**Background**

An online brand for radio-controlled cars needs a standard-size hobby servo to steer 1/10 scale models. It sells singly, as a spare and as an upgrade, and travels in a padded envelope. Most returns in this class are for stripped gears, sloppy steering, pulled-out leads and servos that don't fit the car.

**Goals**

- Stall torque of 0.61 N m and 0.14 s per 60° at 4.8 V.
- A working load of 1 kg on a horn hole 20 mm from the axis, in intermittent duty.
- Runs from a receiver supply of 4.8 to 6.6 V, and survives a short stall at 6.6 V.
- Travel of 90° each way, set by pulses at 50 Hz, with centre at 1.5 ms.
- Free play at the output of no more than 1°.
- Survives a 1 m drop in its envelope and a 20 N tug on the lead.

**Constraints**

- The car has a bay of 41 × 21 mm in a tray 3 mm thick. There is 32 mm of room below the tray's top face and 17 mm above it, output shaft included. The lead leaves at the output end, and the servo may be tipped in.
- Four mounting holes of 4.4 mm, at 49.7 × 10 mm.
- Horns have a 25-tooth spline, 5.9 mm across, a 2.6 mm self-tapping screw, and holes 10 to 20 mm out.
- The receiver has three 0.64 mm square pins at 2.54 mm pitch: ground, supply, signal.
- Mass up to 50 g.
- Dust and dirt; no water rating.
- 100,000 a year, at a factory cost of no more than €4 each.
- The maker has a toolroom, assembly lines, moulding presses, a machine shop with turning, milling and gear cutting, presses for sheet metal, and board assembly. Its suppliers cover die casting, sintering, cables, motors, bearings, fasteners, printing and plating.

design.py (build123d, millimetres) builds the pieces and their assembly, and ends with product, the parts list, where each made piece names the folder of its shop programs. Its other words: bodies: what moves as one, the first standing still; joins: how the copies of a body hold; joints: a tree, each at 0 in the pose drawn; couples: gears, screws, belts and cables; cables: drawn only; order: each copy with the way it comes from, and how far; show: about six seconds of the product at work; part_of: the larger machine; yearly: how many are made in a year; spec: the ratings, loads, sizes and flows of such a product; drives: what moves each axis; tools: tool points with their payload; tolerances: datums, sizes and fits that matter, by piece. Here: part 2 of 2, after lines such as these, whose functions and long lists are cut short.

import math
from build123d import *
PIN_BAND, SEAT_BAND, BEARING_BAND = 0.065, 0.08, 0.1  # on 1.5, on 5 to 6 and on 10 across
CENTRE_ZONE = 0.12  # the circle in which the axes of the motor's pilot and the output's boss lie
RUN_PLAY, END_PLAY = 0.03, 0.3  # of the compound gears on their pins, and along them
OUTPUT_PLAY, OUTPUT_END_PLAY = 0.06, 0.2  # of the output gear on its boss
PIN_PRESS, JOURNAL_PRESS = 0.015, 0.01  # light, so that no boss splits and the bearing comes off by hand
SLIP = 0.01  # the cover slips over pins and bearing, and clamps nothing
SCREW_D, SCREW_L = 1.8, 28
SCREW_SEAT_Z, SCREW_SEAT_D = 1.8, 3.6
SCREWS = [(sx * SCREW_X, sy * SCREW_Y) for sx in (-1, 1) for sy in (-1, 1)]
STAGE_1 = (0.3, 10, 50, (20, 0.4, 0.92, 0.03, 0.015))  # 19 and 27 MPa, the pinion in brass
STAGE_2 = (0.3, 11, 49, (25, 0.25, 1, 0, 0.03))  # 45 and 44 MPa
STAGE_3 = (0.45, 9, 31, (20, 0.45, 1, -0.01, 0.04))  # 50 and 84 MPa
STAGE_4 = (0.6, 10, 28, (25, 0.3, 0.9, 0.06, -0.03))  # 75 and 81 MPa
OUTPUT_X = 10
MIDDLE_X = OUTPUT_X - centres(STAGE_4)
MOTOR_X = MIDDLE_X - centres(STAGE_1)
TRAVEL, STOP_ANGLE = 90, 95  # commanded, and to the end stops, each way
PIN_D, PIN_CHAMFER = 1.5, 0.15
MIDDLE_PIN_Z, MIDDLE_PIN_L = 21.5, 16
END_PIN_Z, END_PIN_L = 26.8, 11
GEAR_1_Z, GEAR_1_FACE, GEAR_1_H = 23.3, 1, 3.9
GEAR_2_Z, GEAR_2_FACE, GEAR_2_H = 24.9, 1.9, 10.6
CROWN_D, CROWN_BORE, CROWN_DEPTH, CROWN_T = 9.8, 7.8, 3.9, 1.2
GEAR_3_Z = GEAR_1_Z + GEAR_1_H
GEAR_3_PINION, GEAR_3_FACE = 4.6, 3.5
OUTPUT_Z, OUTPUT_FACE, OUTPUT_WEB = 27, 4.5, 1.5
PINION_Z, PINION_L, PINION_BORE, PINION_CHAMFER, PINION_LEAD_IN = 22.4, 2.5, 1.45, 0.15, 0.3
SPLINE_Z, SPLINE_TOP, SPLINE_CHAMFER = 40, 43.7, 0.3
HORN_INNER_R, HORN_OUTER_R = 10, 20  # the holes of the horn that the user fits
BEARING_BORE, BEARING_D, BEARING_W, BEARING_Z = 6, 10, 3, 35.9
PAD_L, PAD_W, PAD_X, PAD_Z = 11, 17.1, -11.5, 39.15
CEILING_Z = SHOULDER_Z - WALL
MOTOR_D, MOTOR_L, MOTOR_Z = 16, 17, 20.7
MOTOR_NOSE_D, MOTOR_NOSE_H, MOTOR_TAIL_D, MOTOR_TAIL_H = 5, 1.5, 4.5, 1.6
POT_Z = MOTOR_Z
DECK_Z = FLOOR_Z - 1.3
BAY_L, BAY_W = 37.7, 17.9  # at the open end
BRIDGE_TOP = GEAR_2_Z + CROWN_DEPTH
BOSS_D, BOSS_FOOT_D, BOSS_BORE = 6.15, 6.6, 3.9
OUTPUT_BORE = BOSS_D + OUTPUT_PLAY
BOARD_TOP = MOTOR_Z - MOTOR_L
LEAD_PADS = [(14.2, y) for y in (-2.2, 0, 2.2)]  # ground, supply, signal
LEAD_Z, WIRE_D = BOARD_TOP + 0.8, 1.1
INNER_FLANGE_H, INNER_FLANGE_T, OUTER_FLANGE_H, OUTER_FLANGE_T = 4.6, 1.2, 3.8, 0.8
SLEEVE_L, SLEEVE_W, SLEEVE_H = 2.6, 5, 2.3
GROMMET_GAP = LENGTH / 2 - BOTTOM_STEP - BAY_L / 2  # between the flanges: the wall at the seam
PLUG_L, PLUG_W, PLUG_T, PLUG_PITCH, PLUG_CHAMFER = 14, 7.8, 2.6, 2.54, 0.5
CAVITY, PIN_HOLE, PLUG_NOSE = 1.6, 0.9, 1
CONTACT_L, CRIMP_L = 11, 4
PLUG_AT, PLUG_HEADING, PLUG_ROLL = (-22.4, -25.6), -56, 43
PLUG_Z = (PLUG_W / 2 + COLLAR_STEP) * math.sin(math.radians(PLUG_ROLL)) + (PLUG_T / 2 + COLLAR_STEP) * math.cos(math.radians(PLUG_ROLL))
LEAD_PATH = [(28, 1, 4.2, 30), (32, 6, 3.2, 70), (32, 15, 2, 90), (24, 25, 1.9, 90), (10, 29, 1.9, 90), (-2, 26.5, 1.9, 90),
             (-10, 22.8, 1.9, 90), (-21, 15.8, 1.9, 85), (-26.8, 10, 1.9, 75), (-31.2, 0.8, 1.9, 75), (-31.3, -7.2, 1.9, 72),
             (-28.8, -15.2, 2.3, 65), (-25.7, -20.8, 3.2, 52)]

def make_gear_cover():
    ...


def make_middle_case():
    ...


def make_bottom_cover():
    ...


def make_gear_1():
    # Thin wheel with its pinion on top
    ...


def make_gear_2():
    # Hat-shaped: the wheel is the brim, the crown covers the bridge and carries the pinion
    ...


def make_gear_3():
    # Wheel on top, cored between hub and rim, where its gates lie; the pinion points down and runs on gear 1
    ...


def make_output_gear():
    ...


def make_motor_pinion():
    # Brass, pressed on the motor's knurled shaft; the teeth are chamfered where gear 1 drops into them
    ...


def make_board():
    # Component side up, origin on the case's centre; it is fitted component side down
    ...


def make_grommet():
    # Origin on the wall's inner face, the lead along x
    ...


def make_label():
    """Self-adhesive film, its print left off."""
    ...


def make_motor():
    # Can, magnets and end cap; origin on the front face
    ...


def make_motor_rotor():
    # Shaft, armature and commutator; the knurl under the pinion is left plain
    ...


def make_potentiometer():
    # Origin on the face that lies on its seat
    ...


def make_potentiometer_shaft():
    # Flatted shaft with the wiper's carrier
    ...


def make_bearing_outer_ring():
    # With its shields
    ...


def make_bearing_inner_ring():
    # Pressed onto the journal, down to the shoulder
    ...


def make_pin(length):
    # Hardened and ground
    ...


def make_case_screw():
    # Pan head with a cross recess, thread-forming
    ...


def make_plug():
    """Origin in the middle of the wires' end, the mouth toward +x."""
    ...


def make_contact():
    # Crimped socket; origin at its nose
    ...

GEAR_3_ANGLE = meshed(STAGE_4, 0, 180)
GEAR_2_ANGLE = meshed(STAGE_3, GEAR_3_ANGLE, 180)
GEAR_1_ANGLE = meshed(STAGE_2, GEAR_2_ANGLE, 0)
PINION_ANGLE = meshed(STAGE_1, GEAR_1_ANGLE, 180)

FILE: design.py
PLUG_PLACE = Location((*PLUG_AT, PLUG_Z), (0, 0, PLUG_HEADING)) * Rotation(-PLUG_ROLL, 0, 0)

if __name__ == "__main__":
    screw, contact = make_case_screw(), make_contact()
    assembly = Compound(children=[
        Location() * make_middle_case(),  # Middle case-1
        Location() * make_gear_cover(),  # Gear cover-1
        Location() * make_bottom_cover(),  # Bottom cover-1
        Location((PAD_X, 0, PAD_Z)) * make_label(),  # Label-1
        *[Location((x, y, SCREW_SEAT_Z), (180, 0, 0)) * screw for x, y in SCREWS],  # Case screw
        Location((OUTPUT_X, 0, OUTPUT_Z)) * make_output_gear(),  # Output gear-1
        Location((MIDDLE_X, 0, GEAR_3_Z), (0, 0, GEAR_3_ANGLE)) * make_gear_3(),  # Third gear-1
        Location((MOTOR_X, 0, GEAR_2_Z), (0, 0, GEAR_2_ANGLE)) * make_gear_2(),  # Second gear-1
        Location((MIDDLE_X, 0, GEAR_1_Z), (0, 0, GEAR_1_ANGLE)) * make_gear_1(),  # First gear-1
        Location((MOTOR_X, 0, PINION_Z), (0, 0, PINION_ANGLE)) * make_motor_pinion(),  # Motor pinion-1
        Location((MIDDLE_X, 0, MIDDLE_PIN_Z)) * make_pin(MIDDLE_PIN_L),  # Middle pin-1
        Location((MOTOR_X, 0, END_PIN_Z)) * make_pin(END_PIN_L),  # End pin-1
        Location((OUTPUT_X, 0, BEARING_Z)) * make_bearing_outer_ring(),  # Bearing outer ring-1
        Location((OUTPUT_X, 0, BEARING_Z)) * make_bearing_inner_ring(),  # Bearing inner ring-1
        Location((MOTOR_X, 0, MOTOR_Z)) * make_motor(),  # Motor-1
        Location((MOTOR_X, 0, MOTOR_Z)) * make_motor_rotor(),  # Motor rotor-1
        Location((OUTPUT_X, 0, POT_Z)) * make_potentiometer(),  # Potentiometer-1
        Location((OUTPUT_X, 0, POT_Z)) * make_potentiometer_shaft(),  # Potentiometer shaft-1
        Location((0, 0, BOARD_TOP), (180, 0, 0)) * make_board(),  # Board-1
        Location((BAY_L / 2, 0, LEAD_Z)) * make_grommet(),  # Grommet-1
        PLUG_PLACE * make_plug(),  # Plug-1
        *[PLUG_PLACE * Location((PLUG_L - PLUG_NOSE, k * PLUG_PITCH, 0)) * contact for k in (-1, 0, 1)],  # Plug contact
    ])


def lead_wire(k):
    """Wire k (-1 ground, 0 supply, 1 signal) from its pad, through the grommet and round the case into its contact."""
    pad_x, pad_y = LEAD_PADS[k + 1]
    mouth = BAY_L / 2 + GROMMET_GAP + OUTER_FLANGE_T + SLEEVE_L
    along = Plane(PLUG_PLACE).x_dir
    way = [((pad_x, pad_y, BOARD_TOP + 0.3), (1, 0, 0.3)), ((BAY_L / 2 - INNER_FLANGE_T, k * WIRE_D, LEAD_Z), (1, 0, 0)), ((mouth, k * WIRE_D, LEAD_Z), (1, 0, 0))]
    middle = [Vector(mouth, 0, LEAD_Z), *(Vector(p[:3]) for p in LEAD_PATH), PLUG_PLACE.position]
    for before, here, after, (*_, roll) in zip(middle, middle[1:], middle[2:], LEAD_PATH):
        heading = ((after - here).normalized() + (here - before).normalized()).normalized()
        across = Vector(0, 0, 1).cross(heading).normalized().rotate(Axis((0, 0, 0), heading), -roll)
        way.append((here + across * k * (WIRE_D if after != middle[-1] else 1.2 * WIRE_D), heading))
    way += [((PLUG_PLACE * Location((x, k * PLUG_PITCH, 0))).position, along) for x in (0, PLUG_L - PLUG_NOSE - CONTACT_L + CRIMP_L / 2)]
    return [["case", list(point), list(direction)] for point, direction in way]


def hinge(name, moves, x, z):
    return {"name": name, "type": "hinge", "on": "case", "moves": moves, "at": [x, 0, z], "axis": [0, 0, 1]}


def mesh(stage, follows, drive, pinion, wheel):
    return {"follows": follows, "drive": drive, "ratio": -stage[2] / stage[1], "between": [pinion, wheel]}


def fit(at, band, under, **place):
    """A bore or journal whose band begins `under` below its size."""
    return {"at": at, "size": [-under, round(band - under, 4)], **place}


MOTOR = "brushed DC motor 16 x 17, 4.8 V, 15300 rpm, 4.4 mN m and 1.65 A stalled, knurled 1.5 shaft, plastic end cap with a red dot at the plus tag, clockwise seen on the shaft"
POTENTIOMETER = "rotary potentiometer 5 kilohm linear, 11 mm, 220 degrees, flatted 3.5 shaft, long board legs"
BEARING = "ball bearing MR106ZZ 6 x 10 x 3"
PLUG = "JR-type 3-way servo plug, 2.54 pitch, 3 A, with crimped contacts on a 26 AWG lead"
STALL_TORQUE, TOP_STALL_TORQUE = 0.61, 0.88  # N m at 4.8 V, and at the highest supply, 6.6 V
CASE_RESIN, GEAR_RESIN = "PBT-GF30", "PA6-GF30"
UP, DOWN = [0, 0, 1], [0, 0, -1]

product = {
    "name": "Standard RC servo",
    "yearly": 100000,
    "part_of": "radio-controlled model car",
    "pieces": {
        "Gear cover": {"folder": "gear_cover", "material": CASE_RESIN, "finish": "#2b2a26 plastic"},
        "Middle case": {"folder": "middle_case", "material": CASE_RESIN, "finish": "#39393b plastic"},
        "Bottom cover": {"folder": "bottom_cover", "material": CASE_RESIN, "finish": "#2b2a26 plastic"},
        "Label": {"folder": "label", "material": "PET", "finish": "#ccd0dc plastic"},
        "Output gear": {"folder": "output_gear", "material": GEAR_RESIN, "finish": "#f0efe8 plastic"},
        "Third gear": {"folder": "third_gear", "material": GEAR_RESIN, "finish": "#f0efe8 plastic"},
        "Second gear": {"folder": "second_gear", "material": GEAR_RESIN, "finish": "#f0efe8 plastic"},
        "First gear": {"folder": "first_gear", "material": GEAR_RESIN, "finish": "#f0efe8 plastic"},
        "Motor pinion": {"folder": "motor_pinion", "material": "brass C360", "finish": "brass"},
        "Board": {"folder": "board", "material": "FR4", "finish": "green plastic"},
        "Grommet": {"folder": "grommet", "material": "TPU", "finish": "black rubber"},
        "Case screw": {"bought": f"TAPPING {SCREW_D}x{SCREW_L}", "finish": "zinc steel"},
        "Middle pin": {"bought": f"hardened and ground pin {PIN_D} x {MIDDLE_PIN_L}, length within 0.1", "material": "bearing steel 100Cr6", "finish": "steel", "grams": 0.22},
        "End pin": {"bought": f"hardened and ground pin {PIN_D} x {END_PIN_L}, length within 0.1", "material": "bearing steel 100Cr6", "finish": "steel", "grams": 0.15},
        "Bearing outer ring": {"bought": BEARING, "material": "bearing steel 100Cr6", "finish": "steel", "grams": 0.5},
        "Bearing inner ring": {"bought": BEARING, "material": "bearing steel 100Cr6", "finish": "steel", "grams": 0.25},
        "Motor": {"bought": MOTOR, "material": "steel DC01", "finish": "zinc steel", "grams": 11},
        "Motor rotor": {"bought": MOTOR, "material": "steel C45", "finish": "copper", "grams": 4.8},
        "Potentiometer": {"bought": POTENTIOMETER, "material": "PBT-GF30", "finish": "black plastic", "grams": 1.5},
        "Potentiometer shaft": {"bought": POTENTIOMETER, "material": "PBT-GF30", "finish": "black plastic", "grams": 0.5},
        "Plug": {"bought": PLUG, "material": "PA6", "finish": "#353535 plastic", "grams": 0.25},
        "Plug contact": {"bought": PLUG, "material": "phosphor bronze", "finish": "gold", "grams": 0.08},
    },
    "bodies": {
        "case": ["Middle case-1"],
        "output shaft": ["Output gear-1", "Bearing inner ring-1", "Potentiometer shaft-1"],
        "third gear": ["Third gear-1"],
        "second gear": ["Second gear-1"],
        "first gear": ["First gear-1"],
        "rotor": ["Motor rotor-1", "Motor pinion-1"],
    },
    "joins": [
        ["Motor-1", "Middle case-1", "glue"],  # a bead of epoxy in the pocket; the peg takes the torque, and board and bottom cover back it up
        ["Potentiometer-1", "Middle case-1", "snap"],
        ["Potentiometer shaft-1", "Output gear-1", "press"],
        ["Motor pinion-1", "Motor rotor-1", "press"],
        ["Motor-1", "Board-1", "solder"],
        ["Potentiometer-1", "Board-1", "solder"],
        ["Middle pin-1", "Middle case-1", "press"],
        ["End pin-1", "Middle case-1", "press"],
        ["Bearing inner ring-1", "Output gear-1", "press"],  # the outer ring slips into the cover, so the gear keeps its end play
        ["Label-1", "Gear cover-1", "glue"],  # by its own adhesive
    ],
    # Running and slip fits are never tight; press fits scatter evenly about their size
    "tolerances": {
        "Middle case": {"features": [
            *[fit([x, 0, z + 1], PIN_BAND, PIN_BAND / 2) for x, z in ((MIDDLE_X, MIDDLE_PIN_Z), (MOTOR_X, END_PIN_Z))],
            fit([MOTOR_X + (MOTOR_NOSE_D + RUN_PLAY) / 2, 0, DECK_Z], SEAT_BAND, RUN_PLAY, position=CENTRE_ZONE),
            fit([OUTPUT_X + BOSS_D / 2, 0, OUTPUT_Z + 1], SEAT_BAND, SEAT_BAND - OUTPUT_PLAY / 2, position=CENTRE_ZONE)]},
        "Gear cover": {"features": [
            *[fit([x, 0, CEILING_Z], PIN_BAND, SLIP) for x in (MIDDLE_X, MOTOR_X)],
            fit([OUTPUT_X + BEARING_D / 2 + SLIP, 0, CEILING_Z], BEARING_BAND, 2 * SLIP)]},
        "Output gear": {"features": [
            fit([OUTPUT_BORE / 2, 0, 1], SEAT_BAND, OUTPUT_PLAY / 2),
            fit([(BEARING_BORE + JOURNAL_PRESS) / 2, 0, BEARING_Z - OUTPUT_Z + 1], SEAT_BAND, SEAT_BAND / 2)]},
        **{gear: {"features": [fit([0, 0, z], PIN_BAND, RUN_PLAY - SLIP)]}
           for gear, z in (("First gear", GEAR_1_FACE), ("Second gear", CROWN_DEPTH + CROWN_T), ("Third gear", GEAR_3_PINION))},
    },
    "joints": [
        {**hinge("output", "output shaft", OUTPUT_X, BEARING_Z), "range": [-TRAVEL, TRAVEL]},  # the lug meets its stops 5 degrees further
        hinge("third gear", "third gear", MIDDLE_X, GEAR_3_Z),
        hinge("second gear", "second gear", MOTOR_X, BRIDGE_TOP),
        hinge("first gear", "first gear", MIDDLE_X, GEAR_1_Z),
        hinge("rotor", "rotor", MOTOR_X, MOTOR_Z),
    ],
    "couples": [
        mesh(STAGE_4, "third gear", "output", "Third gear-1", "Output gear-1"),
        mesh(STAGE_3, "second gear", "third gear", "Second gear-1", "Third gear-1"),
        mesh(STAGE_2, "first gear", "second gear", "First gear-1", "Second gear-1"),
        mesh(STAGE_1, "rotor", "first gear", "Motor pinion-1", "First gear-1"),
    ],
    # At 4.8 V, less 0.3 in lead and bridge: 4.1 mN m x 215 x 0.92 a mesh = 0.63 N m stalled; 15300 rpm / 215 = 430 degrees a second.
    # A third of the stall is the working load, in intermittent duty; a cut-out on the board ends a long stall
    "drives": [{"joint": "output", "by": ["Motor-1", "Motor rotor-1"], "rated": 0.2, "peak": STALL_TORQUE, "speed": 430, "brake": False}],
    # The payload hangs on the outer hole of the user's horn, which is left off
    "tools": [{"on": "Output gear-1", "at": [OUTPUT_X + HORN_OUTER_R, 0, SPLINE_TOP], "payload_kg": 1}],
    # Rails: V+ 4.8 to 6.6 V, 2.2 A stalled, from the receiver by the plug and the red and black wires (26 AWG, 3 A contacts) to J1;
    #        2.5 V, 2 mA, from the regulator in the analog servo chip U1, for the potentiometer and the pulse stretcher.
    # Motor: H-bridge Q1 to Q4 on V+, driven by U1; its two tags are soldered into the board at M1, and its back EMF is fed back for damping.
    #        The plus tag goes to M1.1, the square pad: plus there turns the output clockwise from above, and raises the wiper's voltage.
    # Stall cut-out: timer U2 averages U1's drive signals and turns the bridge off after about 2 s near full drive, until they end.
    # Potentiometer: its three legs are soldered into the board at RV1; the wiper sets U1's reference pulse.
    # Command: pulses of 1.5 ms at centre, at 50 Hz, by the white wire to U1. No brake, fuse or stop button: without pulses the bridge is off.
    "cables": [{"d": WIRE_D, "finish": finish, "through": lead_wire(k)} for k, finish in ((-1, "black plastic"), (0, "#a8203c plastic"), (1, "white plastic"))],
    "order": [
        # The underside is filled first, with the case upside down
        {"put": ["Middle case-1"]},
        {"put": ["Potentiometer-1", "Potentiometer shaft-1"], "from": DOWN, "travel": 35},
        {"group": "drive", "steps": [
            {"put": ["Motor-1", "Motor rotor-1"]},
            {"put": ["Motor pinion-1"], "from": UP, "travel": 6}]},
        # The motor's red dot goes toward -y, away from the potentiometer's legs, and is checked against the board's plus before the glue sets
        {"put": ["@drive"], "from": DOWN, "travel": 28},
        # The board comes with its lead, grommet and plug, drops over the three legs and two tags, and is soldered from the open side
        {"put": ["Board-1", "Grommet-1", "Plug-1", "Plug contact-1", "Plug contact-2", "Plug contact-3"], "from": DOWN, "travel": 10},
        # Turned upright: gear 1 slides in under the bridge and drops into the pinion, and the middle pin is pressed in through it
        {"put": ["First gear-1"], "path": [[0, 0, PINION_Z + PINION_L + 0.1 - GEAR_1_Z], [0, -22, 0]]},
        {"put": ["Middle pin-1", "End pin-1"], "from": UP, "travel": 20},
        {"put": ["Second gear-1"], "from": UP, "travel": 16},
        {"put": ["Output gear-1"], "from": UP, "travel": 16},
        {"put": ["Third gear-1"], "from": UP, "travel": 20},
        {"put": ["Bearing outer ring-1", "Bearing inner ring-1"], "from": UP, "travel": 12},
        {"put": ["Gear cover-1"], "from": UP, "travel": 24},
        {"put": ["Bottom cover-1"], "from": DOWN, "travel": 8},
        {"put": [f"Case screw-{k + 1}" for k in range(len(SCREWS))], "from": DOWN, "travel": 32},
        {"put": ["Label-1"], "from": UP, "travel": 8},
    ],
    "show": [
        {"move": {"output": TRAVEL}, "seconds": 1.2},
        {"move": {"output": -TRAVEL}, "seconds": 2.2},
        {"move": {"output": TRAVEL / 2}, "seconds": 1.6},
        {"move": {"output": 0}, "seconds": 1},
    ],
    "spec": {
        "grams": 43,
        "volts": 6,
        "loads": [{"joint": "output", "newton_metres": TOP_STALL_TORQUE},
                  {"on": "Output gear-1", "newtons": 1000 * TOP_STALL_TORQUE / HORN_INNER_R, "way": [0, 1, 0], "at": [OUTPUT_X, 0, SPLINE_TOP]}],
    },
}
